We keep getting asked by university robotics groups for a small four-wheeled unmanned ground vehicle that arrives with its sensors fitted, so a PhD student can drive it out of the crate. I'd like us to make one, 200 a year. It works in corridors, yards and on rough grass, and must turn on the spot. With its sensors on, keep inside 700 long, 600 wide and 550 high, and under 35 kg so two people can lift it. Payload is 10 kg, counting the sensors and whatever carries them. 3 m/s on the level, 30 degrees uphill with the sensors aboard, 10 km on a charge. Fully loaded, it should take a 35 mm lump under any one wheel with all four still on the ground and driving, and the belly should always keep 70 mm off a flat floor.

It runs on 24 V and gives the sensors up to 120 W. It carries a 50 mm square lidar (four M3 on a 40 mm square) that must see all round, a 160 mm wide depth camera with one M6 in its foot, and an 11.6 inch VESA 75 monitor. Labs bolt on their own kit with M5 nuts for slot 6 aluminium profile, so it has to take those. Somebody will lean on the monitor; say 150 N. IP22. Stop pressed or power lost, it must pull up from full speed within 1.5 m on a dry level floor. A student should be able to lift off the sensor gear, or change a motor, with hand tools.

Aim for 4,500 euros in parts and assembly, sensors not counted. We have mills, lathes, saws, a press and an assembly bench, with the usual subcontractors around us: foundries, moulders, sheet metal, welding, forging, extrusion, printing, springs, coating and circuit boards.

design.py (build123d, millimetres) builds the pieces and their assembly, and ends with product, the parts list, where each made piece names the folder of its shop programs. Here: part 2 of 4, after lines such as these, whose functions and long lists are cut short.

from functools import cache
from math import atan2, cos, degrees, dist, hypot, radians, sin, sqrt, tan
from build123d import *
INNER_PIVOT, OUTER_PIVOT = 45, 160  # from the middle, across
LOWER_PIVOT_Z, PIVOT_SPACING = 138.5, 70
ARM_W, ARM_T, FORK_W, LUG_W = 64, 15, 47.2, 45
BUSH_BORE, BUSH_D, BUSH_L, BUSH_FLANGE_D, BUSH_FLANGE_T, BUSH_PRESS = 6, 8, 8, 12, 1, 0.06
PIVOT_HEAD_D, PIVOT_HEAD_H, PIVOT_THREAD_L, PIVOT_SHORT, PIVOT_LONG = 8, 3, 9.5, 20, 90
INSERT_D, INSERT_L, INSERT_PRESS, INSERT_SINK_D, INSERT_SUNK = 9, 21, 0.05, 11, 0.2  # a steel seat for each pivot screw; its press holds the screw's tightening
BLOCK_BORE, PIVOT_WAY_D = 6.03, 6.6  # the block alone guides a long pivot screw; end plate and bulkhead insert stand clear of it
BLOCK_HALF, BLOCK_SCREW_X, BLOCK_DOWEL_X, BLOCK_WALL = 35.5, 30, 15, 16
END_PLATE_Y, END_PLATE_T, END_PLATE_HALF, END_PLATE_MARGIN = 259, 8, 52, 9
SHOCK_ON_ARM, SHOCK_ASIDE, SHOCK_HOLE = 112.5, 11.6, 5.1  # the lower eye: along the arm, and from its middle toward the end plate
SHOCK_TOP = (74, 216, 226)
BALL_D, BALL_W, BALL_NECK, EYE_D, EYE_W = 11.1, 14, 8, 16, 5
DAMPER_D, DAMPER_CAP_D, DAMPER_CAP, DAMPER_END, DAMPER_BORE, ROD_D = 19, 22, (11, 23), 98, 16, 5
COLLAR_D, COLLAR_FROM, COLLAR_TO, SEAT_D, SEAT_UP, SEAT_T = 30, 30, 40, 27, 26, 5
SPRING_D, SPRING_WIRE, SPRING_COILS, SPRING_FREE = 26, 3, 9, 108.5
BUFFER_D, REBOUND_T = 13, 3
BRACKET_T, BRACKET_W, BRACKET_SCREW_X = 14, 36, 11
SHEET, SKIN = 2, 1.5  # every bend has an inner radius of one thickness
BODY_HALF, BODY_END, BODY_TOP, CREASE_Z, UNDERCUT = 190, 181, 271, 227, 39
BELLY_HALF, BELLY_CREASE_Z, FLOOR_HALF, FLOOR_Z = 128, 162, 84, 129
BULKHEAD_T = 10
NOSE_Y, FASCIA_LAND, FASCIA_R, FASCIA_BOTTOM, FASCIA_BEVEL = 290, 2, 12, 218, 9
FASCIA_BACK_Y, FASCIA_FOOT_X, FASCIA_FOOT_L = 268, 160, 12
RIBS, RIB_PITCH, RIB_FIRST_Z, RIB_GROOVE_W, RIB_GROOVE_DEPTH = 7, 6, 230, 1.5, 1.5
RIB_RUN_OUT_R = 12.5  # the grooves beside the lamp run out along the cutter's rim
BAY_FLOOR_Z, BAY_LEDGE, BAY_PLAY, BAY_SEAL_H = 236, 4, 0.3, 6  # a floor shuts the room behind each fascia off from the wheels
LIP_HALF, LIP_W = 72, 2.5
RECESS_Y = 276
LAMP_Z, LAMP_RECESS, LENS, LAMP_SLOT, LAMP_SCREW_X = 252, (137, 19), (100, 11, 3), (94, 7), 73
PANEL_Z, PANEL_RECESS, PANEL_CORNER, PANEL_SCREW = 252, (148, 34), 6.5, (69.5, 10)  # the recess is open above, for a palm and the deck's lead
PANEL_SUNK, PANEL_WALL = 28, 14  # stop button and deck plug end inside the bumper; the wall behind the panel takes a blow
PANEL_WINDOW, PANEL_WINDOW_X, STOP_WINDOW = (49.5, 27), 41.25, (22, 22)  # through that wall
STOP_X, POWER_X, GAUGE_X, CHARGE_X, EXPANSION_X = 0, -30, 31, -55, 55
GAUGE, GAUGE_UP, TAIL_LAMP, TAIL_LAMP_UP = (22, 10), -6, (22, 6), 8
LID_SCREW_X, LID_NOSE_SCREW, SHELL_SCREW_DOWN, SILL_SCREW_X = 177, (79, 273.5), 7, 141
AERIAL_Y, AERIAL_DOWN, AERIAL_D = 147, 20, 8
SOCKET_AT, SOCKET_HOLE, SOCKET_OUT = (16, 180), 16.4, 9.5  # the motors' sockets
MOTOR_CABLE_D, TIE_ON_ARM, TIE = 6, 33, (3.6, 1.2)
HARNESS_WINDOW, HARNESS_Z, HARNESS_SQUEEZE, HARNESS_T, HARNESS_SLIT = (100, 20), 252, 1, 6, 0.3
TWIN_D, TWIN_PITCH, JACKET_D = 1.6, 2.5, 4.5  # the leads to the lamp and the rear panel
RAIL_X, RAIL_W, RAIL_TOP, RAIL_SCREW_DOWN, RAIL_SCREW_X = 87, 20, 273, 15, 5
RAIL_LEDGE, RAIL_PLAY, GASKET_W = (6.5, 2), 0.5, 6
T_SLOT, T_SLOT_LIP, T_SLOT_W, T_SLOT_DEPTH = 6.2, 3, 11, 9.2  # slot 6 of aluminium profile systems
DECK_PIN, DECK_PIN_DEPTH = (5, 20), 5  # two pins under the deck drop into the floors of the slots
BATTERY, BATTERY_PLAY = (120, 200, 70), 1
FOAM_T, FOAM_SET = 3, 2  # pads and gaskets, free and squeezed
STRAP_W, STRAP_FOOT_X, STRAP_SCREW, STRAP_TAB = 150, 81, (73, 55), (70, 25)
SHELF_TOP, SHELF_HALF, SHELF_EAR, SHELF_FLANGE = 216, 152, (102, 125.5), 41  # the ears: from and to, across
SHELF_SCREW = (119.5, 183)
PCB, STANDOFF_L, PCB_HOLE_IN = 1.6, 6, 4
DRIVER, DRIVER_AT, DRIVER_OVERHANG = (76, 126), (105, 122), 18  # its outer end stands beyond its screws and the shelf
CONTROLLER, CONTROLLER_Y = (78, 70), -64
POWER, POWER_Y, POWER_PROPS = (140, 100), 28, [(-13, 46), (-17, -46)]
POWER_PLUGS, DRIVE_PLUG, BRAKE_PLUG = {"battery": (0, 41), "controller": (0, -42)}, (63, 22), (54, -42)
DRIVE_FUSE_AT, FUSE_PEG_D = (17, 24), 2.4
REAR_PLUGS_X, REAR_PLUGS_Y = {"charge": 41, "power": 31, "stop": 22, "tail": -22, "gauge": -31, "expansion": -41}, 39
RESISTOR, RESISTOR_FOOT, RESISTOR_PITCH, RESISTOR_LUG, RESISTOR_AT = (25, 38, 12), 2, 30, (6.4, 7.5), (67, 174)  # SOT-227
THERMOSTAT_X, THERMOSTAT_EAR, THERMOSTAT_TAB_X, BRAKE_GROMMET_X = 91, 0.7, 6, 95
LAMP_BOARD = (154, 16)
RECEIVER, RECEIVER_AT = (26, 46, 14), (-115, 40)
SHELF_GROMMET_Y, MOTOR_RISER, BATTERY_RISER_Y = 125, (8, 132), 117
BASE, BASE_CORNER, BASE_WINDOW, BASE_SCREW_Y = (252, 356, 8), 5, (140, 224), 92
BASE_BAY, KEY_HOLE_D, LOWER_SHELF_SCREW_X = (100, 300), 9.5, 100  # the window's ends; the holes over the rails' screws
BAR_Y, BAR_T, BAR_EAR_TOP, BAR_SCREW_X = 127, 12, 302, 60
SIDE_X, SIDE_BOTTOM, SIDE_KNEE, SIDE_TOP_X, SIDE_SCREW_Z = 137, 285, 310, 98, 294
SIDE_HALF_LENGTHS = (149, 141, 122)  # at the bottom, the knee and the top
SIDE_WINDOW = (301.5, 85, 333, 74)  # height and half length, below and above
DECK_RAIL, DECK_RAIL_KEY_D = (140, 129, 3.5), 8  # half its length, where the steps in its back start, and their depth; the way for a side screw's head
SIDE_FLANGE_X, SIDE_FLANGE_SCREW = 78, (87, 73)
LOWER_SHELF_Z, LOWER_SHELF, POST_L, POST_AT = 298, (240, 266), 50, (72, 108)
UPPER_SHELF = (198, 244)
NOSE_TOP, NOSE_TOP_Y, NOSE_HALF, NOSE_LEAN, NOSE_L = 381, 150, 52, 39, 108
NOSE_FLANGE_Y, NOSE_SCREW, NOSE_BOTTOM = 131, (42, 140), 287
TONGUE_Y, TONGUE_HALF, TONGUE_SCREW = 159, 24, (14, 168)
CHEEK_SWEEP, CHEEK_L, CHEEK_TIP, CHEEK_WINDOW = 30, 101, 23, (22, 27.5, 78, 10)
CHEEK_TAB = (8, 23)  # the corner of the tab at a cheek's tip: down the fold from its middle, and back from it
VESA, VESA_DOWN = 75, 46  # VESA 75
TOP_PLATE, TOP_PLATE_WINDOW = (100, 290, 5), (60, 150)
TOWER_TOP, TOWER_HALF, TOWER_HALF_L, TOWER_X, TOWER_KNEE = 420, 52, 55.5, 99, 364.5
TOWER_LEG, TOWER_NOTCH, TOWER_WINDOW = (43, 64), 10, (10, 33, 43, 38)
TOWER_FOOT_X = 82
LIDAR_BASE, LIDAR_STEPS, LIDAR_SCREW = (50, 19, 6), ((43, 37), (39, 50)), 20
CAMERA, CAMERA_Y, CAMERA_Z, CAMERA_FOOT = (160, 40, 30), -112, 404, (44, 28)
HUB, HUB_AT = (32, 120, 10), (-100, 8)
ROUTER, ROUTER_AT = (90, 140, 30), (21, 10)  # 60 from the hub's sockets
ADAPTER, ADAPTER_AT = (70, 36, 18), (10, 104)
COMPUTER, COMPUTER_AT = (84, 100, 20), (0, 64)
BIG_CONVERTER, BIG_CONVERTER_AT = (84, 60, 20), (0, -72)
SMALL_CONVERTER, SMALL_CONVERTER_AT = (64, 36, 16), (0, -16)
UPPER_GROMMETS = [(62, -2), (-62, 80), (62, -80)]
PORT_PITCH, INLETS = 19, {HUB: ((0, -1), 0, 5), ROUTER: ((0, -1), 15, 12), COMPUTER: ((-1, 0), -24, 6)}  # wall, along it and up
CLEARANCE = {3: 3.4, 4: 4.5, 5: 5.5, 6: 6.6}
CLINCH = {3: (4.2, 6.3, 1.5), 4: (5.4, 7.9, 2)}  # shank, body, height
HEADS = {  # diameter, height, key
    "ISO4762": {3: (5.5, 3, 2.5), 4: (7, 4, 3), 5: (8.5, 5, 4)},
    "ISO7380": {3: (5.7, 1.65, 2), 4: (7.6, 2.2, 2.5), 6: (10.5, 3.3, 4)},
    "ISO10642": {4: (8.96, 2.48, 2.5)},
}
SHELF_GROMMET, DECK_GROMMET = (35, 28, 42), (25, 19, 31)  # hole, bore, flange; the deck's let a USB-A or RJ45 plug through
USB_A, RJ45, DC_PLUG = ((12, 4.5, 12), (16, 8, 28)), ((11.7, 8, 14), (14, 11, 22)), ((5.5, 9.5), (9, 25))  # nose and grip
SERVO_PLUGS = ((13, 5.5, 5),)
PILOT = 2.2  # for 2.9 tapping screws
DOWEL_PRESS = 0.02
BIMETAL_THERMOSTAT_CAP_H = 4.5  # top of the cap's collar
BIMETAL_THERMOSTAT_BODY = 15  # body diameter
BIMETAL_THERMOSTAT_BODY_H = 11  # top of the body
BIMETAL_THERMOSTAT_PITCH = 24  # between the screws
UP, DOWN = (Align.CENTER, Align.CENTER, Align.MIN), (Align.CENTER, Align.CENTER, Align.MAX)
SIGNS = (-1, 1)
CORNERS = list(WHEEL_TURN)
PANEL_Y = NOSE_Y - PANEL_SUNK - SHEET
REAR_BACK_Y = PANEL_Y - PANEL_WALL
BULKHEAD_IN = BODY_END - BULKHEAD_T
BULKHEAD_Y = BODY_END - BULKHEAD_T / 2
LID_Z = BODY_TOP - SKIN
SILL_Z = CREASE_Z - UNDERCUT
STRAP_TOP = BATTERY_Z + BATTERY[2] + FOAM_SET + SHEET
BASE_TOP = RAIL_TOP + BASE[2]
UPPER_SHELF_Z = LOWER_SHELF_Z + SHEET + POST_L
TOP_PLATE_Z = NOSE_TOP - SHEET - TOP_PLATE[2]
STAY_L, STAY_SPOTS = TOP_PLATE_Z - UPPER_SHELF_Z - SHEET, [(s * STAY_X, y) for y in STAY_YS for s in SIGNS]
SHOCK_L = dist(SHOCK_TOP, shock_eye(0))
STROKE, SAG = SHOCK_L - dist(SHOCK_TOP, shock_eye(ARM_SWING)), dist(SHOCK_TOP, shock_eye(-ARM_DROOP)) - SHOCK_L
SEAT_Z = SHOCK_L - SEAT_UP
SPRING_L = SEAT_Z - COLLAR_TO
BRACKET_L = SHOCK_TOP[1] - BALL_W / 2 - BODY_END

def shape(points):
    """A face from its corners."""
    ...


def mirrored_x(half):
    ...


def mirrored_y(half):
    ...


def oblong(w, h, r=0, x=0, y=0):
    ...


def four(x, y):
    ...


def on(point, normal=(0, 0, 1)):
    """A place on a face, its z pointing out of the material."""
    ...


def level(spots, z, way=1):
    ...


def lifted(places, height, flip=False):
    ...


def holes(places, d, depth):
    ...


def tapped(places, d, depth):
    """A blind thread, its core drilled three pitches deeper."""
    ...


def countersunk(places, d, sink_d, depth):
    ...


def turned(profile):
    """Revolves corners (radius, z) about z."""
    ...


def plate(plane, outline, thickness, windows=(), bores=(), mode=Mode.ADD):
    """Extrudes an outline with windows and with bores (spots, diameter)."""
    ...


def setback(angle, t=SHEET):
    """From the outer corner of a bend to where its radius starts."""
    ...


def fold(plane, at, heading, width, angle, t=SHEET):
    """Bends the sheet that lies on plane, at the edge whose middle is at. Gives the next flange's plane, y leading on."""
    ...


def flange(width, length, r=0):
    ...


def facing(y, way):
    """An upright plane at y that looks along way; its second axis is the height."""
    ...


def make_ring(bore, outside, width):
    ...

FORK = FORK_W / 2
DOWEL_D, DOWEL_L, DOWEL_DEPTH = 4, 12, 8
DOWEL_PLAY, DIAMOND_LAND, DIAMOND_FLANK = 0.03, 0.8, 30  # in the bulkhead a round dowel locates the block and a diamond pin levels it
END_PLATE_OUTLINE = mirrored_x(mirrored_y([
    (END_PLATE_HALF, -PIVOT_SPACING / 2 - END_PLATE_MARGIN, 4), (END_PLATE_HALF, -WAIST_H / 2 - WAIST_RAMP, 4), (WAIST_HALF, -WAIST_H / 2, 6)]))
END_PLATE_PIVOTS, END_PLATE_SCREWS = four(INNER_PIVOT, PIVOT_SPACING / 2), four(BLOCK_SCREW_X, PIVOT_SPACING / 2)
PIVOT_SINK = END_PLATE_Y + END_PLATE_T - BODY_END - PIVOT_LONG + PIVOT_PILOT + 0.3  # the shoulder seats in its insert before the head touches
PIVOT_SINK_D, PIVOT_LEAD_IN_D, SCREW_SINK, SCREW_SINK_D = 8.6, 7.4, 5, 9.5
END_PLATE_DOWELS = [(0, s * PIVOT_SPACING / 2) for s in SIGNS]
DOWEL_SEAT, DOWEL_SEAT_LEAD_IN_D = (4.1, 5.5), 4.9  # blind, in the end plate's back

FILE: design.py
@cache
def make_end_plate():
    """Waisted plate: it sits on a dowel of each pivot block and ties the two; the inner pivots are drawn out through it."""
    with BuildPart() as end:
        plate(Plane.XY, END_PLATE_OUTLINE, END_PLATE_T, bores=[(END_PLATE_SCREWS, CLEARANCE[5])])
        holes(level(END_PLATE_PIVOTS, END_PLATE_T), PIVOT_SINK_D, PIVOT_SINK)
        countersunk(level(END_PLATE_PIVOTS, END_PLATE_T - PIVOT_SINK), PIVOT_WAY_D, PIVOT_LEAD_IN_D, END_PLATE_T)
        countersunk(level(END_PLATE_DOWELS, 0, -1), DOWEL_SEAT[0], DOWEL_SEAT_LEAD_IN_D, DOWEL_SEAT[1])
        holes(level(END_PLATE_SCREWS, END_PLATE_T), SCREW_SINK_D, SCREW_SINK)
    return end.part


BRACKET_OUTLINE = mirrored_x([(BRACKET_W / 2, 0), (BRACKET_W / 2, BRACKET_L / 2 + 1, 3), (BRACKET_T / 2 - 1, BRACKET_L)])
BRACKET_TAPS = {4: [on((s * BRACKET_SCREW_X, 0, 0), (0, -1, 0)) for s in SIGNS], 5: [on((0, BRACKET_L, 0), (0, 1, 0))]}
BRACKET_TAP_DEPTH = 12.5


@cache
def make_shock_bracket():
    with BuildPart() as bracket:
        plate(Plane.XY.offset(-BRACKET_T / 2), BRACKET_OUTLINE, BRACKET_T)
        for d, places in BRACKET_TAPS.items():
            tapped(places, d, BRACKET_TAP_DEPTH)
    return bracket.part


@cache
def make_shock_spring():
    """7.5 N/mm, or 2.2 at the wheel, where it gives 26 N fully out, 43 N as the rover stands, and 148 N at the buffer."""
    return make_ring(SPRING_D - 2 * SPRING_WIRE, SPRING_D, SPRING_L)


def ball_eye(z):
    """The ring round a ball, on the shock's axis at z."""
    with Locations((0, 0, z)):
        Cylinder(EYE_D / 2, EYE_W, rotation=(0, 90, 0))
        Sphere(BALL_D / 2 + 0.04, rotation=(0, 90, 0), mode=Mode.SUBTRACT)


GUIDE_L, PISTON_L, ROD_THREAD = 6, 5, 8
REBOUND_Z = DAMPER_END - GUIDE_L - SAG - REBOUND_T  # a rubber ring on the piston ends the droop


@cache
def make_damper_body():
    """z runs from the upper eye toward the lower one."""
    (top, neck), floor = DAMPER_CAP, DAMPER_END - GUIDE_L
    with BuildPart() as body:
        turned([(0, 6), (EYE_W / 2 - 0.1, 6), (EYE_W, top), (DAMPER_CAP_D / 2, top, -1.5), (DAMPER_CAP_D / 2, neck), (DAMPER_D / 2, neck),
                (DAMPER_D / 2, DAMPER_END, -1.5), (ROD_D / 2 + 0.03, DAMPER_END), (ROD_D / 2 + 0.03, floor), (DAMPER_BORE / 2, floor),
                (DAMPER_BORE / 2, neck), (0, neck)])
        ball_eye(0)
    return body.part


@cache
def make_damper_collar():
    middle = (COLLAR_FROM + COLLAR_TO) / 2
    with BuildPart() as collar:
        turned([(DAMPER_D / 2, COLLAR_FROM), (COLLAR_D / 2, COLLAR_FROM, -0.8), (COLLAR_D / 2, middle - 1), (COLLAR_D / 2 - 1.5, middle),
                (COLLAR_D / 2, middle + 1), (COLLAR_D / 2, COLLAR_TO, -0.8), (DAMPER_D / 2, COLLAR_TO)])
    return collar.part


@cache
def make_damper_rod():
    piston = DAMPER_BORE / 2 - 0.04
    with BuildPart() as rod:
        turned([(0, REBOUND_Z - PISTON_L), (piston, REBOUND_Z - PISTON_L), (piston, REBOUND_Z), (ROD_D / 2, REBOUND_Z),
                (ROD_D / 2, SEAT_Z + ROD_THREAD, -0.5), (0, SEAT_Z + ROD_THREAD)])
    return rod.part


@cache
def make_spring_seat():
    """Spring seat and rod end in one, screwed on the rod; a lip centres the spring."""
    lip = SPRING_D / 2 - SPRING_WIRE - 0.3
    with BuildPart() as seat:
        turned([(ROD_D / 2, SEAT_Z), (lip - 1.5, SEAT_Z), (lip - 1.5, SEAT_Z - 3), (lip, SEAT_Z - 3, -0.5), (lip, SEAT_Z), (SEAT_D / 2, SEAT_Z),
                (SEAT_D / 2, SEAT_Z + SEAT_T, -1.5), (6, SEAT_Z + SEAT_T + 1), (5.5, SHOCK_L - 10),
                (EYE_W / 2 - 0.1, SHOCK_L - 6), (0, SHOCK_L - 6), (0, SEAT_Z + ROD_THREAD + 2), (ROD_D / 2, SEAT_Z + ROD_THREAD + 2)])
        ball_eye(SHOCK_L)
    return seat.part


@cache
def make_eye_ball():
    with BuildPart() as ball:
        Sphere(BALL_D / 2)
        Cylinder(BALL_NECK / 2, BALL_W)
        Hole(SHOCK_HOLE / 2)
    return ball.part


@cache
def make_pivot_bush():
    """The flange's underside lies at z = 0."""
    outside = (BUSH_D + BUSH_PRESS) / 2
    with BuildPart() as bush:
        turned([(BUSH_BORE / 2 + 0.02, BUSH_FLANGE_T - BUSH_L), (outside, BUSH_FLANGE_T - BUSH_L, -0.4), (outside, 0), (BUSH_FLANGE_D / 2, 0),
                (BUSH_FLANGE_D / 2, BUSH_FLANGE_T), (BUSH_BORE / 2 + 0.02, BUSH_FLANGE_T, -0.3)])
    return bush.part


@cache
def make_shoulder_screw(length):
    """The shoulder's end lies at z = 0, the M5 thread below it."""
    with BuildPart() as screw:
        turned([(0, -PIVOT_THREAD_L), (2.5, -PIVOT_THREAD_L, -0.5), (2.5, 0), (BUSH_BORE / 2 - 0.01, 0), (BUSH_BORE / 2 - 0.01, length),
                (PIVOT_HEAD_D / 2, length), (PIVOT_HEAD_D / 2, length + PIVOT_HEAD_H, -0.4), (0, length + PIVOT_HEAD_H)])
        socket(3, length + PIVOT_HEAD_H, 2.2)
    return screw.part


# ================================================================ frame and body
SLOPE_OUT = [(s / sqrt(2), 0, -1 / sqrt(2)) for s in SIGNS]  # the undercuts' outward directions, right and left
LID_SCREWS = level(four(LID_SCREW_X, BULKHEAD_Y) + four(*LID_NOSE_SCREW), BODY_TOP)
FLOOR_SCREW_X = 58
FLOOR_SCREWS = level(four(FLOOR_SCREW_X, BULKHEAD_Y), FLOOR_Z, -1)
STRAP_SCREWS = level(four(*STRAP_SCREW), FLOOR_Z, -1)
AERIAL_AT = on((AERIAL_DOWN - BODY_HALF, AERIAL_Y, CREASE_Z - AERIAL_DOWN), SLOPE_OUT[0])


def shell_screws(side, y):
    """One screw in the undercut and one in the sill."""
    return [on((side * (BODY_HALF - SHELL_SCREW_DOWN), y, CREASE_Z - SHELL_SCREW_DOWN), SLOPE_OUT[side > 0]),
            on((side * SILL_SCREW_X, y, SILL_Z), (0, 0, -1))]


INSET = SKIN * tan(radians(22.5))
BULKHEAD_OUTLINE = mirrored_x([
    (FLOOR_HALF - 1, FLOOR_Z + SHEET, 4), (BELLY_HALF - SHEET - 0.3, BELLY_CREASE_Z + 1.2, 4), (BELLY_HALF - SHEET - 0.3, SILL_Z + SKIN),
    (BODY_HALF - UNDERCUT - INSET, SILL_Z + SKIN, 4), (BODY_HALF - SKIN, CREASE_Z + INSET, 4), (BODY_HALF - SKIN, LID_Z)])
BULKHEAD_WINDOWS = [oblong(*HARNESS_WINDOW, 6, y=HARNESS_Z)]
PIVOT_LEVELS = (LOWER_PIVOT_Z, LOWER_PIVOT_Z + PIVOT_SPACING)
BLOCK_SCREW_SPOTS = [(s * BLOCK_SCREW_X, z) for z in PIVOT_LEVELS for s in SIGNS]
PIVOT_SPOTS = [(s * INNER_PIVOT, z) for z in PIVOT_LEVELS for s in SIGNS]
DOWEL_SPOTS = [(s * BLOCK_DOWEL_X, z) for z in PIVOT_LEVELS for s in SIGNS]
BRACKET_SCREW_SPOTS = [(s * SHOCK_TOP[0] + e * BRACKET_SCREW_X, SHOCK_TOP[2]) for s in SIGNS for e in SIGNS]
RAIL_SCREW_SPOTS = [(s * RAIL_X + e * RAIL_SCREW_X, RAIL_TOP - RAIL_SCREW_DOWN) for s in SIGNS for e in SIGNS]
SHELF_SCREW_SPOTS = [(s * SHELF_SCREW[0], SHELF_SCREW[1]) for s in SIGNS]
FASCIA_SCREW_SPOTS = [(s * (FASCIA_FOOT_X + 8), z) for s in SIGNS for z in (240, 258)]
SOCKET_BORES = [([(s * SOCKET_AT[0], SOCKET_AT[1]) for s in SIGNS], SOCKET_HOLE)]
BULKHEAD_BORES = [(BLOCK_SCREW_SPOTS, CLEARANCE[5]), (DOWEL_SPOTS, DOWEL_D + DOWEL_PLAY),
                  (BRACKET_SCREW_SPOTS + RAIL_SCREW_SPOTS + SHELF_SCREW_SPOTS + FASCIA_SCREW_SPOTS, CLEARANCE[4])]
BULKHEAD_M3 = level([(s * LID_SCREW_X, 0) for s in SIGNS], LID_Z) + lifted([p for s in SIGNS for p in shell_screws(s, 0)], -SKIN)
BULKHEAD_M4 = level([(s * FLOOR_SCREW_X, 0) for s in SIGNS], FLOOR_Z + SHEET, -1)
BULKHEAD_PIVOTS = [on((x, BULKHEAD_T / 2, z), (0, 1, 0)) for x, z in PIVOT_SPOTS]
BULKHEAD_TAP_DEPTH = 10
RESISTOR_SEAT = facing(-BULKHEAD_T / 2, -1).location * Pos(-RESISTOR_AT[0], RESISTOR_AT[1])
THERMOSTAT_SEAT = RESISTOR_SEAT * Location((RESISTOR_AT[0] - THERMOSTAT_X, 0, 0), (0, 0, 90))
RESISTOR_HOLES, THERMOSTAT_HOLES = [(0, s * RESISTOR_PITCH / 2) for s in SIGNS], [(s * BIMETAL_THERMOSTAT_PITCH / 2, 0) for s in SIGNS]
BRAKE_TAPS = {4: [RESISTOR_SEAT * Pos(*spot) for spot in RESISTOR_HOLES], 3: [THERMOSTAT_SEAT * Pos(*spot) for spot in THERMOSTAT_HOLES]}


@cache
def make_bulkhead():
    """The body's cross section, standing across y = 0; the suspension is on its +y side. It is the heat sink of a brake resistor."""
    with BuildPart() as bulkhead:
        plate(facing(-BULKHEAD_T / 2, 1), BULKHEAD_OUTLINE, BULKHEAD_T, BULKHEAD_WINDOWS, BULKHEAD_BORES + SOCKET_BORES)
        countersunk(BULKHEAD_PIVOTS, INSERT_D, INSERT_SINK_D, BULKHEAD_T)
        tapped(BULKHEAD_M3, 3, BULKHEAD_TAP_DEPTH)
        tapped(BULKHEAD_M4, 4, BULKHEAD_TAP_DEPTH)
        for d, places in BRAKE_TAPS.items():
            holes(places, d, BULKHEAD_T)
    return bulkhead.part


def foam_plug(twins, jackets=()):
    """Fills a bulkhead's window. Each lead is laid in through a slit from above, which the squeeze closes."""
    wide, high = (size + HARNESS_SQUEEZE for size in HARNESS_WINDOW)
    with BuildSketch() as face:
        add(shape(oblong(wide, high, 6 + HARNESS_SQUEEZE / 2)))
        for x in (*twins, *jackets):
            with Locations((x, 0)):
                SlotCenterToCenter(TWIN_PITCH, TWIN_D, rotation=90, mode=Mode.SUBTRACT) if x in twins else Circle(JACKET_D / 2, mode=Mode.SUBTRACT)
                Rectangle(HARNESS_SLIT, high, align=(Align.CENTER, Align.MIN), mode=Mode.SUBTRACT)
    return face.sketch


JACKETED_LEADS = ("charge", "expansion")


@cache
def make_harness_grommet():
    """Holds the six leads to the rear panel; its x is the rover's -x."""
    twins, jackets = ([-x for name, x in REAR_PLUGS_X.items() if (name in JACKETED_LEADS) == thick] for thick in (False, True))
    with BuildPart() as plug:
        extrude(foam_plug(twins, jackets), HARNESS_T)
    return plug.part


@cache
def make_lamp_grommet():
    with BuildPart() as plug:
        extrude(foam_plug([0]), HARNESS_T)
    return plug.part


@cache
def make_belly_tray():
    rise = degrees(atan2(BELLY_CREASE_Z - FLOOR_Z, BELLY_HALF - FLOOR_HALF))
    slope = hypot(BELLY_CREASE_Z - FLOOR_Z, BELLY_HALF - FLOOR_HALF) - setback(rise) - setback(90 - rise)
    floor, half, length = Plane.XY.offset(FLOOR_Z), FLOOR_HALF - setback(rise), 2 * BODY_END
    with BuildPart() as tray:
        plate(floor, oblong(2 * half, length), SHEET)
        for side in SIGNS:
            bilge = fold(floor, (side * half, 0), 90 - side * 90, length, rise)
            plate(bilge, flange(length, slope), SHEET)
            wall = fold(bilge, (0, slope), 90, length, 90 - rise)
            plate(wall, flange(length, SILL_Z + 1 - BELLY_CREASE_Z - setback(90 - rise)), SHEET)
        holes(FLOOR_SCREWS + STRAP_SCREWS, CLEARANCE[4], SHEET)
    return tray.part


def shell_wall(side):
    return Plane((side * BODY_HALF, 0, LID_Z), x_dir=(0, side, 0), z_dir=(-side, 0, 0))


def side_shell(side):
    """Upright side, undercut and sill in one sheet."""
    wall, back, length = shell_wall(side), setback(45, SKIN), 2 * BODY_END
    plate(wall, flange(length, LID_Z - CREASE_Z - back), SKIN)
    undercut = fold(wall, (0, LID_Z - CREASE_Z - back), 90, length, 45, SKIN)
    plate(undercut, flange(length, UNDERCUT * sqrt(2) - 2 * back), SKIN)
    sill = fold(undercut, (0, UNDERCUT * sqrt(2) - 2 * back), 90, length, 45, SKIN)
    plate(sill, flange(length, BODY_HALF - UNDERCUT - BELLY_HALF - back - 0.4), SKIN)
    holes([p for end in SIGNS for p in shell_screws(side, end * BULKHEAD_Y)], CLEARANCE[3], SKIN)


@cache
def make_left_shell():
    with BuildPart() as shell:
        side_shell(1)
    return shell.part


@cache
def make_right_shell():
    with BuildPart() as shell:
        side_shell(-1)
        holes([AERIAL_AT], AERIAL_D + 0.2, SKIN)
    return shell.part


NOSE_HALF_FLAT = BODY_HALF + BODY_END + FASCIA_LAND - NOSE_Y
RAIL_SLOT = (RAIL_W + 2 * RAIL_PLAY, 2 * (BULKHEAD_IN + RAIL_PLAY))


@cache
def make_lid():
    """Octagon with a notch for the front fascia's lip, one over the rear panel's recess, and a slot for each rail."""
    flank = mirrored_y([(NOSE_HALF_FLAT, -NOSE_Y, FASCIA_R), (BODY_HALF, -BODY_END - FASCIA_LAND, 2)])
    half = [(LIP_HALF + 0.5, LIP_W + 0.3 - NOSE_Y), (LIP_HALF + 0.5, -NOSE_Y), *flank,
            (PANEL_RECESS[0] / 2, NOSE_Y, 2), (PANEL_RECESS[0] / 2, NOSE_Y - PANEL_SUNK, 1)]
    slots = [oblong(*RAIL_SLOT, RAIL_PLAY, x=s * RAIL_X) for s in SIGNS]
    with BuildPart() as lid:
        plate(Plane.XY.offset(LID_Z), mirrored_x(half), SKIN, slots)
        holes(LID_SCREWS, CLEARANCE[3], SKIN)
    return lid.part


@cache
def make_rail_gasket():
    """Foam frame round a rail: squeezed between lid and deck base, it keeps water out of the slot."""
    with BuildPart() as gasket:
        plate(Plane.XY, oblong(*(size + 2 * GASKET_W for size in RAIL_SLOT), 3), FOAM_T, [oblong(*RAIL_SLOT, RAIL_PLAY)])
    return gasket.part


def fascia_face(sunk=0):
    """The three ribbed faces in plan, moved in by sunk and run on past the ends."""
    shift = sunk * sqrt(2)
    return mirrored_x([(NOSE_HALF_FLAT - shift + sunk, sunk - NOSE_Y, FASCIA_R - sunk), (BODY_HALF + 20 - shift, 20 - BODY_END - FASCIA_LAND)])


def bay_wall(wall_y, inset, back=BODY_END):
    """Half of the inner face of a fascia whose middle wall begins at wall_y, in plan, moved in by inset."""
    side, end, knee = FASCIA_FOOT_X - inset, wall_y - inset, BODY_END + FASCIA_FOOT_L - inset * tan(radians(22.5))
    return [(side, -back), (side, -knee, 10), (side + knee - end, -end, 10)]


def fascia_outline(wall_y, inset=0):
    return mirrored_x([(NOSE_HALF_FLAT, -NOSE_Y, FASCIA_R), (BODY_HALF, -BODY_END - FASCIA_LAND), (BODY_HALF, -BODY_END), *bay_wall(wall_y, inset)])


LIP_OUTLINE = oblong(2 * LIP_HALF, LIP_W, y=LIP_W / 2 - NOSE_Y)
RIB_LEVELS = [RIB_FIRST_Z + k * RIB_PITCH for k in range(RIBS)]
SHORT_RIB_LEVELS = [z for z in RIB_LEVELS if abs(z - LAMP_Z) < 2 * RIB_PITCH]
RIB_STOP_X = NOSE_HALF_FLAT - FASCIA_R * tan(radians(22.5))  # where the corner's round ends
FASCIA_FOOT_INSERTS = [on((x, -BODY_END, z), (0, 1, 0)) for x, z in FASCIA_SCREW_SPOTS]
FASCIA_TOP_INSERTS = level([(s * LID_NOSE_SCREW[0], -LID_NOSE_SCREW[1]) for s in SIGNS], LID_Z)
FOOT_INSERT_DEPTH, TOP_INSERT_DEPTH = 8, 10
LAMP_PILOTS = [on((s * LAMP_SCREW_X, -FASCIA_BACK_Y, LAMP_Z), (0, 1, 0)) for s in SIGNS]
PILOT_DEPTH = 10
PANEL_PILOTS = [on((x, -PANEL_Y, PANEL_Z + z), (0, -1, 0)) for x, z in four(*PANEL_SCREW)]
LAMP_CUTS = [(oblong(*LAMP_RECESS, 2, y=LAMP_Z - 0.5), RECESS_Y), (oblong(LENS[0] + 0.6, LENS[1] + 0.6, 2, y=LAMP_Z), RECESS_Y - LENS[2]),
             (oblong(*LAMP_SLOT, 3, y=LAMP_Z), FASCIA_BACK_Y)]
PANEL_CUTS = [(oblong(PANEL_RECESS[0], PANEL_RECESS[1] + 2 * PANEL_CORNER, PANEL_CORNER, y=PANEL_Z + PANEL_CORNER), PANEL_Y),
              *[(oblong(*size, PANEL_CORNER, x, PANEL_Z), REAR_BACK_Y)
                for size, x in ((PANEL_WINDOW, -PANEL_WINDOW_X), (STOP_WINDOW, STOP_X), (PANEL_WINDOW, PANEL_WINDOW_X))]]


def fascia(wall_y, cuts):
    """The ribbed bumper as it stands at the front, with recesses (outline, floor) in its middle face and a ledge inside for the bay's floor."""
    plate(Plane.XY.offset(FASCIA_BOTTOM), fascia_outline(wall_y, BAY_LEDGE), BAY_FLOOR_Z - FASCIA_BOTTOM)
    plate(Plane.XY.offset(BAY_FLOOR_Z), fascia_outline(wall_y), LID_Z - BAY_FLOOR_Z)
    below = shape(fascia_face(FASCIA_BEVEL)).moved(Pos(0, 0, FASCIA_BOTTOM))
    above = shape(fascia_face(-1)).moved(Pos(0, 0, FASCIA_BOTTOM + FASCIA_BEVEL + 1))
    add(Solid.make_loft([below.outer_wire(), above.outer_wire()], ruled=True).fuse(Solid.extrude(above, (0, 0, LID_Z))), mode=Mode.INTERSECT)
    for z in RIB_LEVELS:
        with BuildSketch(Plane.XY.offset(z)) as groove:
            add(shape(fascia_face(-1)))
            add(shape(fascia_face(RIB_GROOVE_DEPTH)), mode=Mode.SUBTRACT)
            if z in SHORT_RIB_LEVELS:
                Rectangle(2 * RIB_STOP_X, 3 * NOSE_Y, mode=Mode.SUBTRACT)
                with Locations(*[(s * RIB_STOP_X, RIB_GROOVE_DEPTH - RIB_RUN_OUT_R - NOSE_Y) for s in SIGNS]):
                    Circle(RIB_RUN_OUT_R)
        extrude(groove.sketch, RIB_GROOVE_W / 2, both=True, mode=Mode.SUBTRACT)
    for outline, floor in cuts:
        plate(facing(-floor, -1), outline, NOSE_Y - floor, mode=Mode.SUBTRACT)
    holes(FASCIA_FOOT_INSERTS, 5, FOOT_INSERT_DEPTH)
    holes(FASCIA_TOP_INSERTS, 4, TOP_INSERT_DEPTH)


@cache
def make_front_fascia():
    with BuildPart() as bumper:
        fascia(FASCIA_BACK_Y, LAMP_CUTS)
        plate(Plane.XY.offset(LID_Z), LIP_OUTLINE, SKIN)
        holes(LAMP_PILOTS, PILOT, PILOT_DEPTH)
    return bumper.part


@cache
def make_rear_fascia():
    with BuildPart() as bumper:
        fascia(REAR_BACK_Y, PANEL_CUTS)
        holes(PANEL_PILOTS, PILOT, PILOT_DEPTH)
    return bumper.part

def bay_floor(wall_y):
    """Bonded on a fascia's ledge, above the shocks; its straight edge presses into the seal on the bulkhead."""
    with BuildPart() as floor:
        plate(Plane.XY.offset(BAY_FLOOR_Z), mirrored_x(bay_wall(wall_y, BAY_PLAY, BODY_END + FOAM_SET)), SHEET)
    return floor.part


@cache
def make_bay_floor():
    return bay_floor(FASCIA_BACK_Y)


@cache
def make_rear_bay_floor():
    return bay_floor(REAR_BACK_Y)


@cache
def make_bay_seal():
    with BuildPart() as seal:
        plate(Plane.XY, oblong(2 * (FASCIA_FOOT_X - BAY_LEDGE - BAY_PLAY), BAY_SEAL_H), FOAM_T)
    return seal.part


@cache
def make_lamp_lens():
    with BuildPart() as lens:
        plate(Plane.XY, oblong(*LENS[:2], 2), LENS[2])
    return lens.part


@cache
def make_rear_panel():
    windows = [oblong(w + 0.4, h + 0.4, 0.5, GAUGE_X, up) for (w, h), up in ((GAUGE, GAUGE_UP), (TAIL_LAMP, TAIL_LAMP_UP))]
    bores = [([(x, 0) for x in (STOP_X, CHARGE_X, EXPANSION_X)], 16.2), ([(POWER_X, 0)], 19.2), (four(*PANEL_SCREW), 3.2)]
    with BuildPart() as panel:
        plate(Plane.XY, oblong(PANEL_RECESS[0] - 0.6, PANEL_RECESS[1] - 0.6, PANEL_CORNER), SHEET, windows, bores)
    return panel.part


LEDGE_X, LEDGE_TOP = RAIL_W / 2 + RAIL_LEDGE[0], LID_Z - RAIL_TOP
RAIL_SECTION = mirrored_x([
    (RAIL_W / 2, -RAIL_W, -0.5), (RAIL_W / 2, LEDGE_TOP - RAIL_LEDGE[1]), (LEDGE_X, LEDGE_TOP - RAIL_LEDGE[1]), (LEDGE_X, LEDGE_TOP), (RAIL_W / 2, LEDGE_TOP),
    (RAIL_W / 2, 0, -0.5), (T_SLOT / 2, 0, -0.4), (T_SLOT / 2, -T_SLOT_LIP), (T_SLOT_W / 2, -T_SLOT_LIP), (T_SLOT_W / 2, -T_SLOT_DEPTH, -1.8)])
RAIL_TAPS = [on((s * RAIL_SCREW_X, e * BULKHEAD_IN, -RAIL_SCREW_DOWN), (0, e, 0)) for s, e in CORNERS]
RAIL_TAP_DEPTH, RAIL_PIN_AT = 12, on((0, 0, -T_SLOT_DEPTH))


@cache
def make_payload_rail():
    """T-slot profile between the bulkheads; the lid lies on its ledges, and the deck on its top, 2 higher."""
    with BuildPart() as rail:
        plate(facing(-BULKHEAD_IN, 1), RAIL_SECTION, 2 * BULKHEAD_IN)
        tapped(RAIL_TAPS, 4, RAIL_TAP_DEPTH)
        holes([RAIL_PIN_AT], CLEARANCE[DECK_PIN[0]], DECK_PIN_DEPTH)
    return rail.part


@cache
def make_battery_pad():
    with BuildPart() as pad:
        plate(Plane.XY, oblong(BATTERY[0] - 10, BATTERY[1] - 10, 6), FOAM_T, [oblong(70, 150, 6)])
    return pad.part


@cache
def make_battery_strap():
    """Hat over the battery, with a tab down each of its ends."""
    top, half_w, half_l = Plane.XY.offset(STRAP_TOP - SHEET), BATTERY[0] / 2 + BATTERY_PLAY - SHEET, BATTERY[1] / 2 + BATTERY_PLAY - SHEET
    leg = STRAP_TOP - FLOOR_Z - SHEET - 2 * setback(90)
    quarter = [(STRAP_TAB[0] / 2, -half_l), (STRAP_TAB[0] / 2, 6 - half_l), (half_w - 6, -STRAP_W / 2), (half_w, -STRAP_W / 2)]
    with BuildPart() as strap:
        plate(top, mirrored_x(mirrored_y(quarter)), SHEET, [oblong(66, 130, 8)])
        for side in SIGNS:
            wall = fold(top, (side * half_w, 0), 90 - side * 90, STRAP_W, -90)
            plate(wall, flange(STRAP_W, leg), SHEET, [oblong(STRAP_W - 40, leg - 30, 8, y=leg / 2)])
            plate(fold(wall, (0, leg), 90, STRAP_W, 90), flange(STRAP_W, STRAP_FOOT_X - half_w - 3 * SHEET, 3), SHEET)
            plate(fold(top, (0, side * half_l), side * 90, STRAP_TAB[0], -90), flange(*STRAP_TAB, 4), SHEET)
        holes(lifted(STRAP_SCREWS, -SHEET), CLINCH[4][0], SHEET)
    return strap.part


def board_holes(size):
    return four(size[0] / 2 - PCB_HOLE_IN, size[1] / 2 - PCB_HOLE_IN)


def case_screws(size, at):
    """Two screws under a bought case, at opposite corners."""
    return [(at[0] + s * (size[0] / 2 - 7), at[1] + s * (size[1] / 2 - 7)) for s in SIGNS]


DRIVER_HELD = (DRIVER[0], DRIVER[1] - DRIVER_OVERHANG)
BOARDS_ON_SHELF = [*[(DRIVER_HELD[::-1], at) for at in four(DRIVER_AT[0] - DRIVER_OVERHANG / 2, DRIVER_AT[1])], (CONTROLLER, (0, CONTROLLER_Y)), (POWER, (0, POWER_Y))]
STANDOFF_SPOTS = [(at[0] + x, at[1] + y) for size, at in BOARDS_ON_SHELF for x, y in board_holes(size)] + [(x, POWER_Y + y) for x, y in POWER_PROPS]
BRAKE_GROMMETS = [(-s * BRAKE_GROMMET_X, POWER_Y + BRAKE_PLUG[1]) for s in SIGNS]
SHELF_GROMMETS = [(0, s * SHELF_GROMMET_Y) for s in SIGNS]  # wide enough for the plugs of motors and battery
SHELF_NUTS = [on((x, e * (BULKHEAD_IN - SHEET), z), (0, -e, 0)) for e in SIGNS for x, z in SHELF_SCREW_SPOTS]


@cache
def make_electronics_shelf():
    """Carries the boards above the battery, and spreads the heat of the drivers."""
    top, half = Plane.XY.offset(SHELF_TOP - SHEET), BULKHEAD_IN - setback(90)
    inner, outer = SHELF_EAR
    quarter = [(inner, 3 - half, 1), (inner, -half), (outer, -half), (outer, 3 - half, 1), (SHELF_HALF, 3 - half, 3)]
    bores = [(STANDOFF_SPOTS, CLINCH[3][0]), (BRAKE_GROMMETS, DECK_GROMMET[0]), (SHELF_GROMMETS, SHELF_GROMMET[0]),
             (case_screws(RECEIVER, RECEIVER_AT), CLEARANCE[3])]
    with BuildPart() as shelf:
        plate(top, mirrored_x(mirrored_y(quarter)), SHEET, bores=bores)
        for side, end in CORNERS:
            ear = fold(top, (side * (inner + outer) / 2, end * half), end * 90, outer - inner, -90)
            plate(ear, flange(outer - inner, SHELF_FLANGE - setback(90), 3), SHEET)
        holes(SHELF_NUTS, CLINCH[4][0], SHEET)
    return shelf.part


def circuit_board(size, spots, *pegs):
    with BuildPart() as board:
        plate(Plane.XY, oblong(*size, 2), PCB, bores=[(spots, 3.2), *pegs])
    return board.part


@cache
def make_driver_board():
    return circuit_board(DRIVER, [(x, y + DRIVER_OVERHANG / 2) for x, y in board_holes(DRIVER_HELD)])


@cache
def make_controller_board():
    return circuit_board(CONTROLLER, board_holes(CONTROLLER))


@cache
def make_power_board():
    return circuit_board(POWER, board_holes(POWER) + POWER_PROPS, ([(s * DRIVE_FUSE_AT[0], DRIVE_FUSE_AT[1]) for s in SIGNS], FUSE_PEG_D))


@cache
def make_lamp_board():
    return circuit_board(LAMP_BOARD, [(s * LAMP_SCREW_X, 0) for s in SIGNS])


# ================================================================ deck
BASE_SCREW_SPOTS, BAR_SCREW_SPOTS, TONGUE_SCREW_SPOTS = four(RAIL_X, BASE_SCREW_Y), four(BAR_SCREW_X, BAR_Y), four(*TONGUE_SCREW)
DECK_PIN_SPOTS = [(s * RAIL_X, 0) for s in SIGNS]
BASE_OUTLINE = oblong(*BASE[:2], -BASE_CORNER)
BASE_OPENING = mirrored_x(mirrored_y([(BASE_BAY[0] / 2, -BASE_BAY[1] / 2, 8), (BASE_BAY[0] / 2, -BASE_WINDOW[1] / 2, 8), (BASE_WINDOW[0] / 2, -BASE_WINDOW[1] / 2, 8)]))
BASE_SINKS = level(BAR_SCREW_SPOTS + TONGUE_SCREW_SPOTS, RAIL_TOP, -1)


@cache
def make_deck_base():
    with BuildPart() as base:
        plate(Plane.XY.offset(RAIL_TOP), BASE_OUTLINE, BASE[2], [BASE_OPENING], [(BASE_SCREW_SPOTS, CLEARANCE[5]), (DECK_PIN_SPOTS, DECK_PIN[0] - DOWEL_PRESS)])
        with Locations(*BASE_SINKS):
            CounterSinkHole(CLEARANCE[4] / 2, HEADS["ISO10642"][4][0] / 2, counter_sink_angle=90)
    return base.part


BAR_END = SIDE_X - SHEET
BAR_OUTLINE = mirrored_x([
    (BASE[0] / 2 - 6, BASE_TOP), (BASE[0] / 2, SIDE_BOTTOM + 2), (BAR_END, SIDE_BOTTOM + 2), (BAR_END, BAR_EAR_TOP),
    (LOWER_SHELF[0] / 2 + 1, BAR_EAR_TOP), (LOWER_SHELF[0] / 2 + 1, LOWER_SHELF_Z)])
BAR_TAPS = [p for s in SIGNS for p in (on((s * BAR_SCREW_X, 0, BASE_TOP), (0, 0, -1)), on((s * LOWER_SHELF_SCREW_X, 0, LOWER_SHELF_Z)), on((s * BAR_END, 0, SIDE_SCREW_Z), (s, 0, 0)))]
BAR_TAP_DEPTH = 10


@cache
def make_cross_bar():
    """Carries the lower shelf on top and a side frame at each end."""
    with BuildPart() as bar:
        plate(facing(-BAR_T / 2, 1), BAR_OUTLINE, BAR_T)
        tapped(BAR_TAPS, 4, BAR_TAP_DEPTH)
    return bar.part


LOWER_CASES = [(HUB, HUB_AT), (ROUTER, ROUTER_AT), (ADAPTER, ADAPTER_AT)]
UPPER_CASES = [(COMPUTER, COMPUTER_AT), (BIG_CONVERTER, BIG_CONVERTER_AT), (SMALL_CONVERTER, SMALL_CONVERTER_AT)]
LOWER_CASE_SPOTS, UPPER_CASE_SPOTS = ([p for case in cases for p in case_screws(*case)] for cases in (LOWER_CASES, UPPER_CASES))


@cache
def make_lower_shelf():
    """Holes in line through both shelves and the side frames let a key down to the four screws that hold the deck."""
    bores = [(four(LOWER_SHELF_SCREW_X, BAR_Y) + four(*POST_AT), CLEARANCE[4]), (LOWER_CASE_SPOTS, CLEARANCE[3]), (BASE_SCREW_SPOTS, KEY_HOLE_D)]
    with BuildPart() as shelf:
        plate(Plane.XY.offset(LOWER_SHELF_Z), oblong(*LOWER_SHELF, 4), SHEET, [oblong(110, 36, 8, y=-90)], bores)
    return shelf.part


@cache
def make_upper_shelf():
    bores = [(four(*POST_AT), CLEARANCE[4]), (UPPER_CASE_SPOTS + four(*SIDE_FLANGE_SCREW) + STAY_SPOTS, CLEARANCE[3]),
             (UPPER_GROMMETS, DECK_GROMMET[0]), (BASE_SCREW_SPOTS, KEY_HOLE_D)]
    with BuildPart() as shelf:
        plate(Plane.XY.offset(UPPER_SHELF_Z), oblong(*UPPER_SHELF, 4), SHEET, bores=bores)
    return shelf.part


SIDE_LEAN = degrees(atan2(SIDE_X - SIDE_TOP_X, UPPER_SHELF_Z - SIDE_KNEE))
SIDE_WALL = Plane((SIDE_X, 0, SIDE_BOTTOM), x_dir=(0, -1, 0), z_dir=(-1, 0, 0))


@cache
def make_side_frame():
    """The left one. Its window runs through the knee, which is bent on either side of it."""
    bottom, knee, top = SIDE_HALF_LENGTHS
    sill_z, sill, head_z, head = SIDE_WINDOW
    upright = SIDE_KNEE - SIDE_BOTTOM - setback(SIDE_LEAN)
    slope = (UPPER_SHELF_Z - SIDE_KNEE) / cos(radians(SIDE_LEAN)) - setback(SIDE_LEAN) - setback(90 - SIDE_LEAN)
    window = (head_z - SIDE_KNEE) / cos(radians(SIDE_LEAN)) - setback(SIDE_LEAN)
    with BuildPart() as frame:
        plate(SIDE_WALL, mirrored_x([(bottom, 0, 2), (knee, upright), (sill, upright), (sill, sill_z - SIDE_BOTTOM, 3)]), SHEET,
              bores=[([(s * BAR_Y, SIDE_SCREW_Z - SIDE_BOTTOM) for s in SIGNS], CLEARANCE[4])])
        for end in SIGNS:
            lean = fold(SIDE_WALL, (end * (knee + sill) / 2, upright), 90, knee - sill, SIDE_LEAN)
        lean = lean.shift_origin(lean.from_local_coords((-(knee + sill) / 2, 0)))
        plate(lean, mirrored_x([(head, window, 3), (sill, 0), (knee, 0), (top, slope)]), SHEET)
        ledge = fold(lean, (0, slope), 90, 2 * top, 90 - SIDE_LEAN)
        plate(ledge, flange(2 * top, SIDE_TOP_X - SIDE_FLANGE_X - setback(90 - SIDE_LEAN), 3), SHEET)
        holes(level([(SIDE_FLANGE_SCREW[0], s * SIDE_FLANGE_SCREW[1]) for s in SIGNS], UPPER_SHELF_Z), CLINCH[3][0], SHEET)
        holes(level([spot for spot in BASE_SCREW_SPOTS if spot[0] > 0], UPPER_SHELF_Z), KEY_HOLE_D, SHEET)
    return frame.part


DECK_RAIL_SECTION = [p for p in RAIL_SECTION if p[1] not in (LEDGE_TOP, LEDGE_TOP - RAIL_LEDGE[1])]
DECK_RAIL_SCREWS = level([(0, s * BAR_Y) for s in SIGNS], 0)


@cache
def make_deck_rail():
    """The payload rail's extrusion without its ledges, for the labs' kit beside the deck. Steps in its back clear the cheeks' tips."""
    half, step, deep = DECK_RAIL
    with BuildPart() as rail:
        plate(facing(-half, 1), DECK_RAIL_SECTION, 2 * half)
        holes(DECK_RAIL_SCREWS, DECK_RAIL_KEY_D, T_SLOT_DEPTH)
        holes(DECK_RAIL_SCREWS, CLEARANCE[4], RAIL_W)
        for end in SIGNS:
            plate(Plane.XY.offset(-RAIL_W), oblong(2 * RAIL_W, 2 * (half - step), y=end * half), deep, mode=Mode.SUBTRACT)
    return rail.part


# The nose's sloping face, seen from inside: y runs down it from the top corner.
NOSE_FACE = Plane((0, -NOSE_TOP_Y, NOSE_TOP), x_dir=(1, 0, 0), z_dir=(0, cos(radians(NOSE_LEAN)), -sin(radians(NOSE_LEAN))))
VESA_SPOTS = [(x, VESA_DOWN + y) for x, y in four(VESA / 2, VESA / 2)]


@cache
def make_nose():
    """Sloping plate with two windowed cheeks, whose tips are folded back over the side frames. Turned round, it is the tail that carries the monitor."""
    start, end = setback(90 - NOSE_LEAN), NOSE_L - setback(NOSE_LEAN)
    half, back = NOSE_HALF - setback(CHEEK_SWEEP), setback(CHEEK_SWEEP)
    middle, root, tip = NOSE_L / 2, NOSE_L - 8, CHEEK_L - back - setback(90 - CHEEK_SWEEP)
    near, near_half, far, far_half = CHEEK_WINDOW
    chin = NOSE_TOP - NOSE_L * cos(radians(NOSE_LEAN)) - NOSE_BOTTOM - setback(NOSE_LEAN) - setback(90)
    tongue = NOSE_TOP_Y + NOSE_L * sin(radians(NOSE_LEAN)) - TONGUE_Y - setback(90)
    with BuildPart() as nose:
        plate(NOSE_FACE, mirrored_x([(half - 2, start), (half - 2, 4), (half, 4), (half, NOSE_L - 4), (half - 2, NOSE_L - 4), (half - 2, end)]),
              SHEET, bores=[(VESA_SPOTS, CLEARANCE[4])])
        for side in SIGNS:
            cheek = fold(NOSE_FACE, (side * half, middle), 90 - side * 90, root, CHEEK_SWEEP)
            window = mirrored_x([(near_half, near - back, 2), (far_half, far - back, 2)])
            plate(cheek, mirrored_x([(root / 2, 0), (root / 2, 12), (CHEEK_TIP, tip)]), SHEET, [window])
            tab = [(-CHEEK_TIP, 0), (CHEEK_TIP, 0), (-side * CHEEK_TAB[0], CHEEK_TAB[1] - setback(90 - CHEEK_SWEEP), 2)]
            plate(fold(cheek, (0, tip), 90, 2 * CHEEK_TIP, 90 - CHEEK_SWEEP), tab, SHEET)
        roof = fold(NOSE_FACE, (0, start), -90, 2 * half - 4, 90 - NOSE_LEAN)
        plate(roof, flange(2 * half - 4, NOSE_TOP_Y - NOSE_FLANGE_Y - start, 3), SHEET)
        lip = fold(NOSE_FACE, (0, end), 90, 2 * half - 4, NOSE_LEAN)
        plate(lip, flange(2 * half - 4, chin), SHEET)
        plate(fold(lip, (0, chin), 90, 2 * half - 4, 90), mirrored_x([(half - 2, 0), (half - 2, 8), (TONGUE_HALF, tongue, 3)]), SHEET)
        holes(level([(s * NOSE_SCREW[0], -NOSE_SCREW[1]) for s in SIGNS], NOSE_TOP), CLEARANCE[3], SHEET)
        holes(level([(s * TONGUE_SCREW[0], -TONGUE_SCREW[1]) for s in SIGNS], NOSE_BOTTOM + SHEET), CLINCH[4][0], SHEET)
    return nose.part


TOP_PLATE_OUTLINE, TOP_PLATE_OPENING = oblong(*TOP_PLATE[:2], 3), oblong(*TOP_PLATE_WINDOW, 8, y=25)
TOP_PLATE_BORES = [([(0, CAMERA_Y)], CLEARANCE[6]), (STAY_SPOTS, CLEARANCE[3])]


@cache
def make_top_plate():
    """Stands on four stays, holds the tops of nose and tail, and carries the camera."""
    with BuildPart() as top:
        plate(Plane.XY.offset(TOP_PLATE_Z), TOP_PLATE_OUTLINE, TOP_PLATE[2], [TOP_PLATE_OPENING], [(four(*NOSE_SCREW), 3), *TOP_PLATE_BORES])
    return top.part


TOWER_PITCH = degrees(atan2(TOWER_TOP - TOWER_KNEE, TOWER_X - TOWER_HALF))


@cache
def make_lidar_tower():
    """Open bridge on four legs; its feet share the screws that join shelf and side frames."""
    slope = hypot(TOWER_TOP - TOWER_KNEE, TOWER_X - TOWER_HALF) - setback(TOWER_PITCH) - setback(90 - TOWER_PITCH)
    shin = TOWER_KNEE - UPPER_SHELF_Z - SHEET - setback(90 - TOWER_PITCH) - setback(90)
    toe = TOWER_X - TOWER_FOOT_X - setback(90)
    (inner, outer), (near, near_half, far, far_half) = TOWER_LEG, TOWER_WINDOW
    roof, half, leg = Plane.XY.offset(TOWER_TOP - SHEET), TOWER_HALF - setback(TOWER_PITCH), outer - inner
    with BuildPart() as tower:
        plate(roof, oblong(2 * half, 2 * TOWER_HALF_L), SHEET, bores=[(four(LIDAR_SCREW, LIDAR_SCREW), CLEARANCE[3]), ([(0, 0)], 20)])
        for side in SIGNS:
            flank = fold(roof, (side * half, 0), 90 - side * 90, 2 * TOWER_HALF_L, -TOWER_PITCH)
            outline = mirrored_x([(TOWER_HALF_L, 0), (outer, slope), (inner, slope), (inner - 1, slope - TOWER_NOTCH, 2)])
            plate(flank, outline, SHEET, [mirrored_x([(near_half, near, 2), (far_half, far, 2)])])
            for end in SIGNS:
                knee = fold(flank, (end * (inner + outer) / 2, slope), 90, leg, TOWER_PITCH - 90)
                plate(knee, flange(leg, shin), SHEET)
                reach = SIDE_FLANGE_SCREW[1] + 6 - (inner + outer) / 2
                foot = [(end * x, *rest) for x, *rest in [(leg / 2, 0), (leg / 2, 3, 1), (reach, 3, 3), (reach, toe, 3), (-leg / 2, toe, 3), (-leg / 2, 0)]]
                plate(fold(knee, (0, shin), 90, leg, -90), foot, SHEET)
        holes(level(four(*SIDE_FLANGE_SCREW), UPPER_SHELF_Z + 2 * SHEET), CLEARANCE[3], SHEET)
    return tower.part


# ================================================================ bought parts
def socket(key, top, depth):
    with BuildSketch(Plane.XY.offset(top)) as hexagon:
        RegularPolygon(key / 2, 6, major_radius=False)
    extrude(hexagon.sketch, -depth, mode=Mode.SUBTRACT)


@cache
def make_screw(standard, d, length):
    head, high, key = HEADS[standard][d]
    shank = [(0, -length), (d / 2, -length, -0.12 * d)]
    with BuildPart() as screw:
        if standard == "ISO10642":
            turned([*shank, (d / 2, -high), (head / 2, 0), (0, 0)])
            socket(key, 0, 0.7 * high)
        elif standard == "ISO7380":
            turned([*shank, (d / 2, 0), (head / 2, 0), (head / 2, 0.45 * high, 0.5 * high), (0.27 * head, high), (0, high)])
            socket(key, high, 0.65 * high)
        else:
            turned([*shank, (d / 2, 0), (head / 2, 0), (head / 2, high, -0.1 * d), (0, high)])
            socket(key, high, 0.55 * high)
    return screw.part


@cache
def make_tapping_screw(length):
    with BuildPart() as screw:
        turned([(0, -length), (0.3, -length), (1.45, 2.3 - length), (1.45, 0), (2.75, 0), (2.75, 2.4, 1.2), (0, 2.4)])
        with Locations((0, 0, 2.4)):
            Box(2.8, 0.7, 2.4, mode=Mode.SUBTRACT)
            Box(0.7, 2.8, 2.4, mode=Mode.SUBTRACT)
    return screw.part


@cache
def make_nut(d, flats, height, collar=0):
    with BuildPart() as nut:
        with BuildSketch():
            RegularPolygon(flats / 2, 6, major_radius=False)
        extrude(amount=height)
        if collar:
            Cylinder(0.47 * flats, height + collar, align=UP)
        Hole(d / 2)
    return nut.part


@cache
def make_clinch_nut(d):
    shank, body, high = CLINCH[d]
    with BuildPart() as nut:
        turned([(d / 2, -0.9), (shank / 2, -0.9), (shank / 2, 0), (body / 2, 0), (body / 2, high), (d / 2, high)])
    return nut.part


@cache
def make_insert(d, length):
    with BuildPart() as insert:
        turned([(d / 2, -length), (d / 2 + 0.5, -length), (d / 2 + 0.5, 0), (d / 2, 0)])
    return insert.part


@cache
def make_dowel(d, length):
    with BuildPart() as dowel:
        turned([(0, 0), (d / 2, 0, -0.4), (d / 2, length, -0.4), (0, length)])
    return dowel.part


@cache
def make_diamond_pin():
    """A dowel whose standing end is relieved to two lands, at +y and -y."""
    waist = (DIAMOND_LAND + DOWEL_D * tan(radians(DIAMOND_FLANK))) / 2
    relief = mirrored_y([(DOWEL_D, -DOWEL_D / 2), (DIAMOND_LAND / 2, -DOWEL_D / 2), (waist, 0)])
    with BuildPart() as pin:
        add(make_dowel(DOWEL_D, DOWEL_L))
        for side in SIGNS:
            plate(Plane.XY.offset(DOWEL_DEPTH - 1), [(side * x, y) for x, y in relief], DOWEL_L, mode=Mode.SUBTRACT)
    return pin.part


@cache
def make_slot_nut():
    """Its shoulders bear at z = 0; the groove runs along x, and a sprung ball on its floor keeps the nut in place."""
    with BuildPart() as nut:
        plate(Plane.YZ.offset(-6), mirrored_x([(5.3, -5, -1.8), (5.3, 0), (2.95, 0), (2.95, 0.9)]), 17)
        Hole(2.5)
        with Locations((8.9, 0, T_SLOT_LIP - T_SLOT_DEPTH + 1.5)):
            Sphere(1.5)
    return nut.part


@cache
def make_grommet(size):
    hole, bore, lip = (d / 2 for d in size)
    with BuildPart() as grommet:
        turned([(bore, -SHEET - 2.2, 0.4), (lip, -SHEET - 2.2, 0.8), (lip, -SHEET, 0.8), (hole, -SHEET), (hole, 0), (lip, 0, 0.8), (lip, 2.2, 0.8), (bore, 2.2, 0.4)])
    return grommet.part


@cache
def make_cable_tie():
    """Drawn tight round an arm's cheek and the motor cable on top of it; the head lies in the arm's window, at +x."""
    (wide, thick), cheek, cable = TIE, (ARM_W / 2 - FORK) / 2, MOTOR_CABLE_D / 2
    loop = lambda off: mirrored_x([(cheek + off, -ARM_T / 2 - off, *([off] if off else [])), (cheek + off, ARM_T / 2),
                                   (cable + off - 0.5, ARM_T / 2 + 2 * cable + off, cable + off - 0.2)])
    with BuildPart() as tie:
        plate(Plane.XY.offset(-wide / 2), loop(thick), wide, [loop(0)])
        plate(Plane.XY.offset(-3.1), oblong(4.6, 6.4, x=cheek + 2.3), 6.2)
    return tie.part


@cache
def make_block(size, corner=0):
    with BuildPart() as block:
        plate(Plane.XY, oblong(*size[:2], corner), size[2])
    return block.part


def on_case(size, wall, along, up):
    """A place on the wall of a case that looks along wall; its y is up."""
    return Plane((wall[0] * size[0] / 2 or along, wall[1] * size[1] / 2 or along, up), x_dir=(-wall[1], wall[0], 0), z_dir=(*wall, 0)).location


PORTS = {HUB: [USB_A] * 5, ROUTER: [RJ45] * 4, COMPUTER: [USB_A, RJ45, USB_A, USB_A], RECEIVER: [SERVO_PLUGS] * 2}


def port_place(size, k):
    return on_case(size, (1, 0), (k - (len(PORTS[size]) - 1) / 2) * PORT_PITCH, size[2] / 2)


@cache
def make_case(size, fins=0):
    """A bought device on two M3 screws, with sockets along its +x side, a supply inlet, and cooling fins on top."""
    w, l, h = size
    with BuildPart() as case:
        plate(Plane.XY, oblong(w, l, 4), h)
        chamfer(case.edges().group_by(Axis.Z)[-1], 1)
        holes(level(case_screws(size, (0, 0)), 0, -1), 3, 6)
        for k, (nose, *_) in enumerate(PORTS.get(size, ())):
            with Locations(port_place(size, k)):
                Box(*nose, align=DOWN, mode=Mode.SUBTRACT)
        if size in INLETS:
            holes([on_case(size, *INLETS[size])], *DC_PLUG[0])
        if fins:
            with Locations(*[((k - (fins - 1) / 2) * 7, 0, h) for k in range(fins)]):
                Box(4, l, h / 2, mode=Mode.SUBTRACT)
    return case.part


@cache
def make_flat_plug(nose, grip):
    """The moulded end of a lead; its socket's mouth lies at z = 0."""
    with BuildPart() as plug:
        Box(*nose, align=DOWN)
        plate(Plane.XY, oblong(*grip[:2], 2), grip[2])
    return plug.part


@cache
def make_round_plug(nose, grip):
    """The moulded end of a lead, tapered to its cable; its socket's mouth lies at z = 0."""
    with BuildPart() as plug:
        turned([(0, -nose[1]), (nose[0] / 2, -nose[1], -0.4), (nose[0] / 2, 0), (grip[0] / 2, 0), (grip[0] / 2, grip[1] - 7), (0.3 * grip[0], grip[1]), (0, grip[1])])
    return plug.part


@cache
def make_brake_resistor():
    """Thick-film resistor on a copper base, which lies at z = 0; its two screw terminals stand on top."""
    (wide, long, high), (aside, across) = RESISTOR, RESISTOR_LUG
    with BuildPart() as resistor:
        plate(Plane.XY, oblong(wide, long, 4), RESISTOR_FOOT, bores=[(RESISTOR_HOLES, 4.3)])
        plate(Plane.XY, oblong(wide, RESISTOR_PITCH - 9, 1), high - 3)
        with Locations(*[(s * aside, 0, 0) for s in SIGNS]):
            Cylinder(across / 2, high, align=UP)
    return resistor.part


def make_bimetal_thermostat_body():
    with BuildPart() as body:
        with Locations((0, 0, 0.6)):
            Cylinder(BIMETAL_THERMOSTAT_BODY / 2 - 0.5, BIMETAL_THERMOSTAT_BODY_H - 0.6, align=(Align.CENTER, Align.CENTER, Align.MIN))
        with Locations((0, 0, BIMETAL_THERMOSTAT_CAP_H)):
            Cylinder(BIMETAL_THERMOSTAT_BODY / 2, BIMETAL_THERMOSTAT_BODY_H - BIMETAL_THERMOSTAT_CAP_H, align=(Align.CENTER, Align.CENTER, Align.MIN))
        fillet(body.edges().group_by(Axis.Z)[-1], 0.4)
        with Locations((0, 0, BIMETAL_THERMOSTAT_BODY_H)):
            Box(1.6, BIMETAL_THERMOSTAT_BODY - 2, 3, align=(Align.CENTER, Align.CENTER, Align.CENTER))  # the rib between the tabs
    return body.part
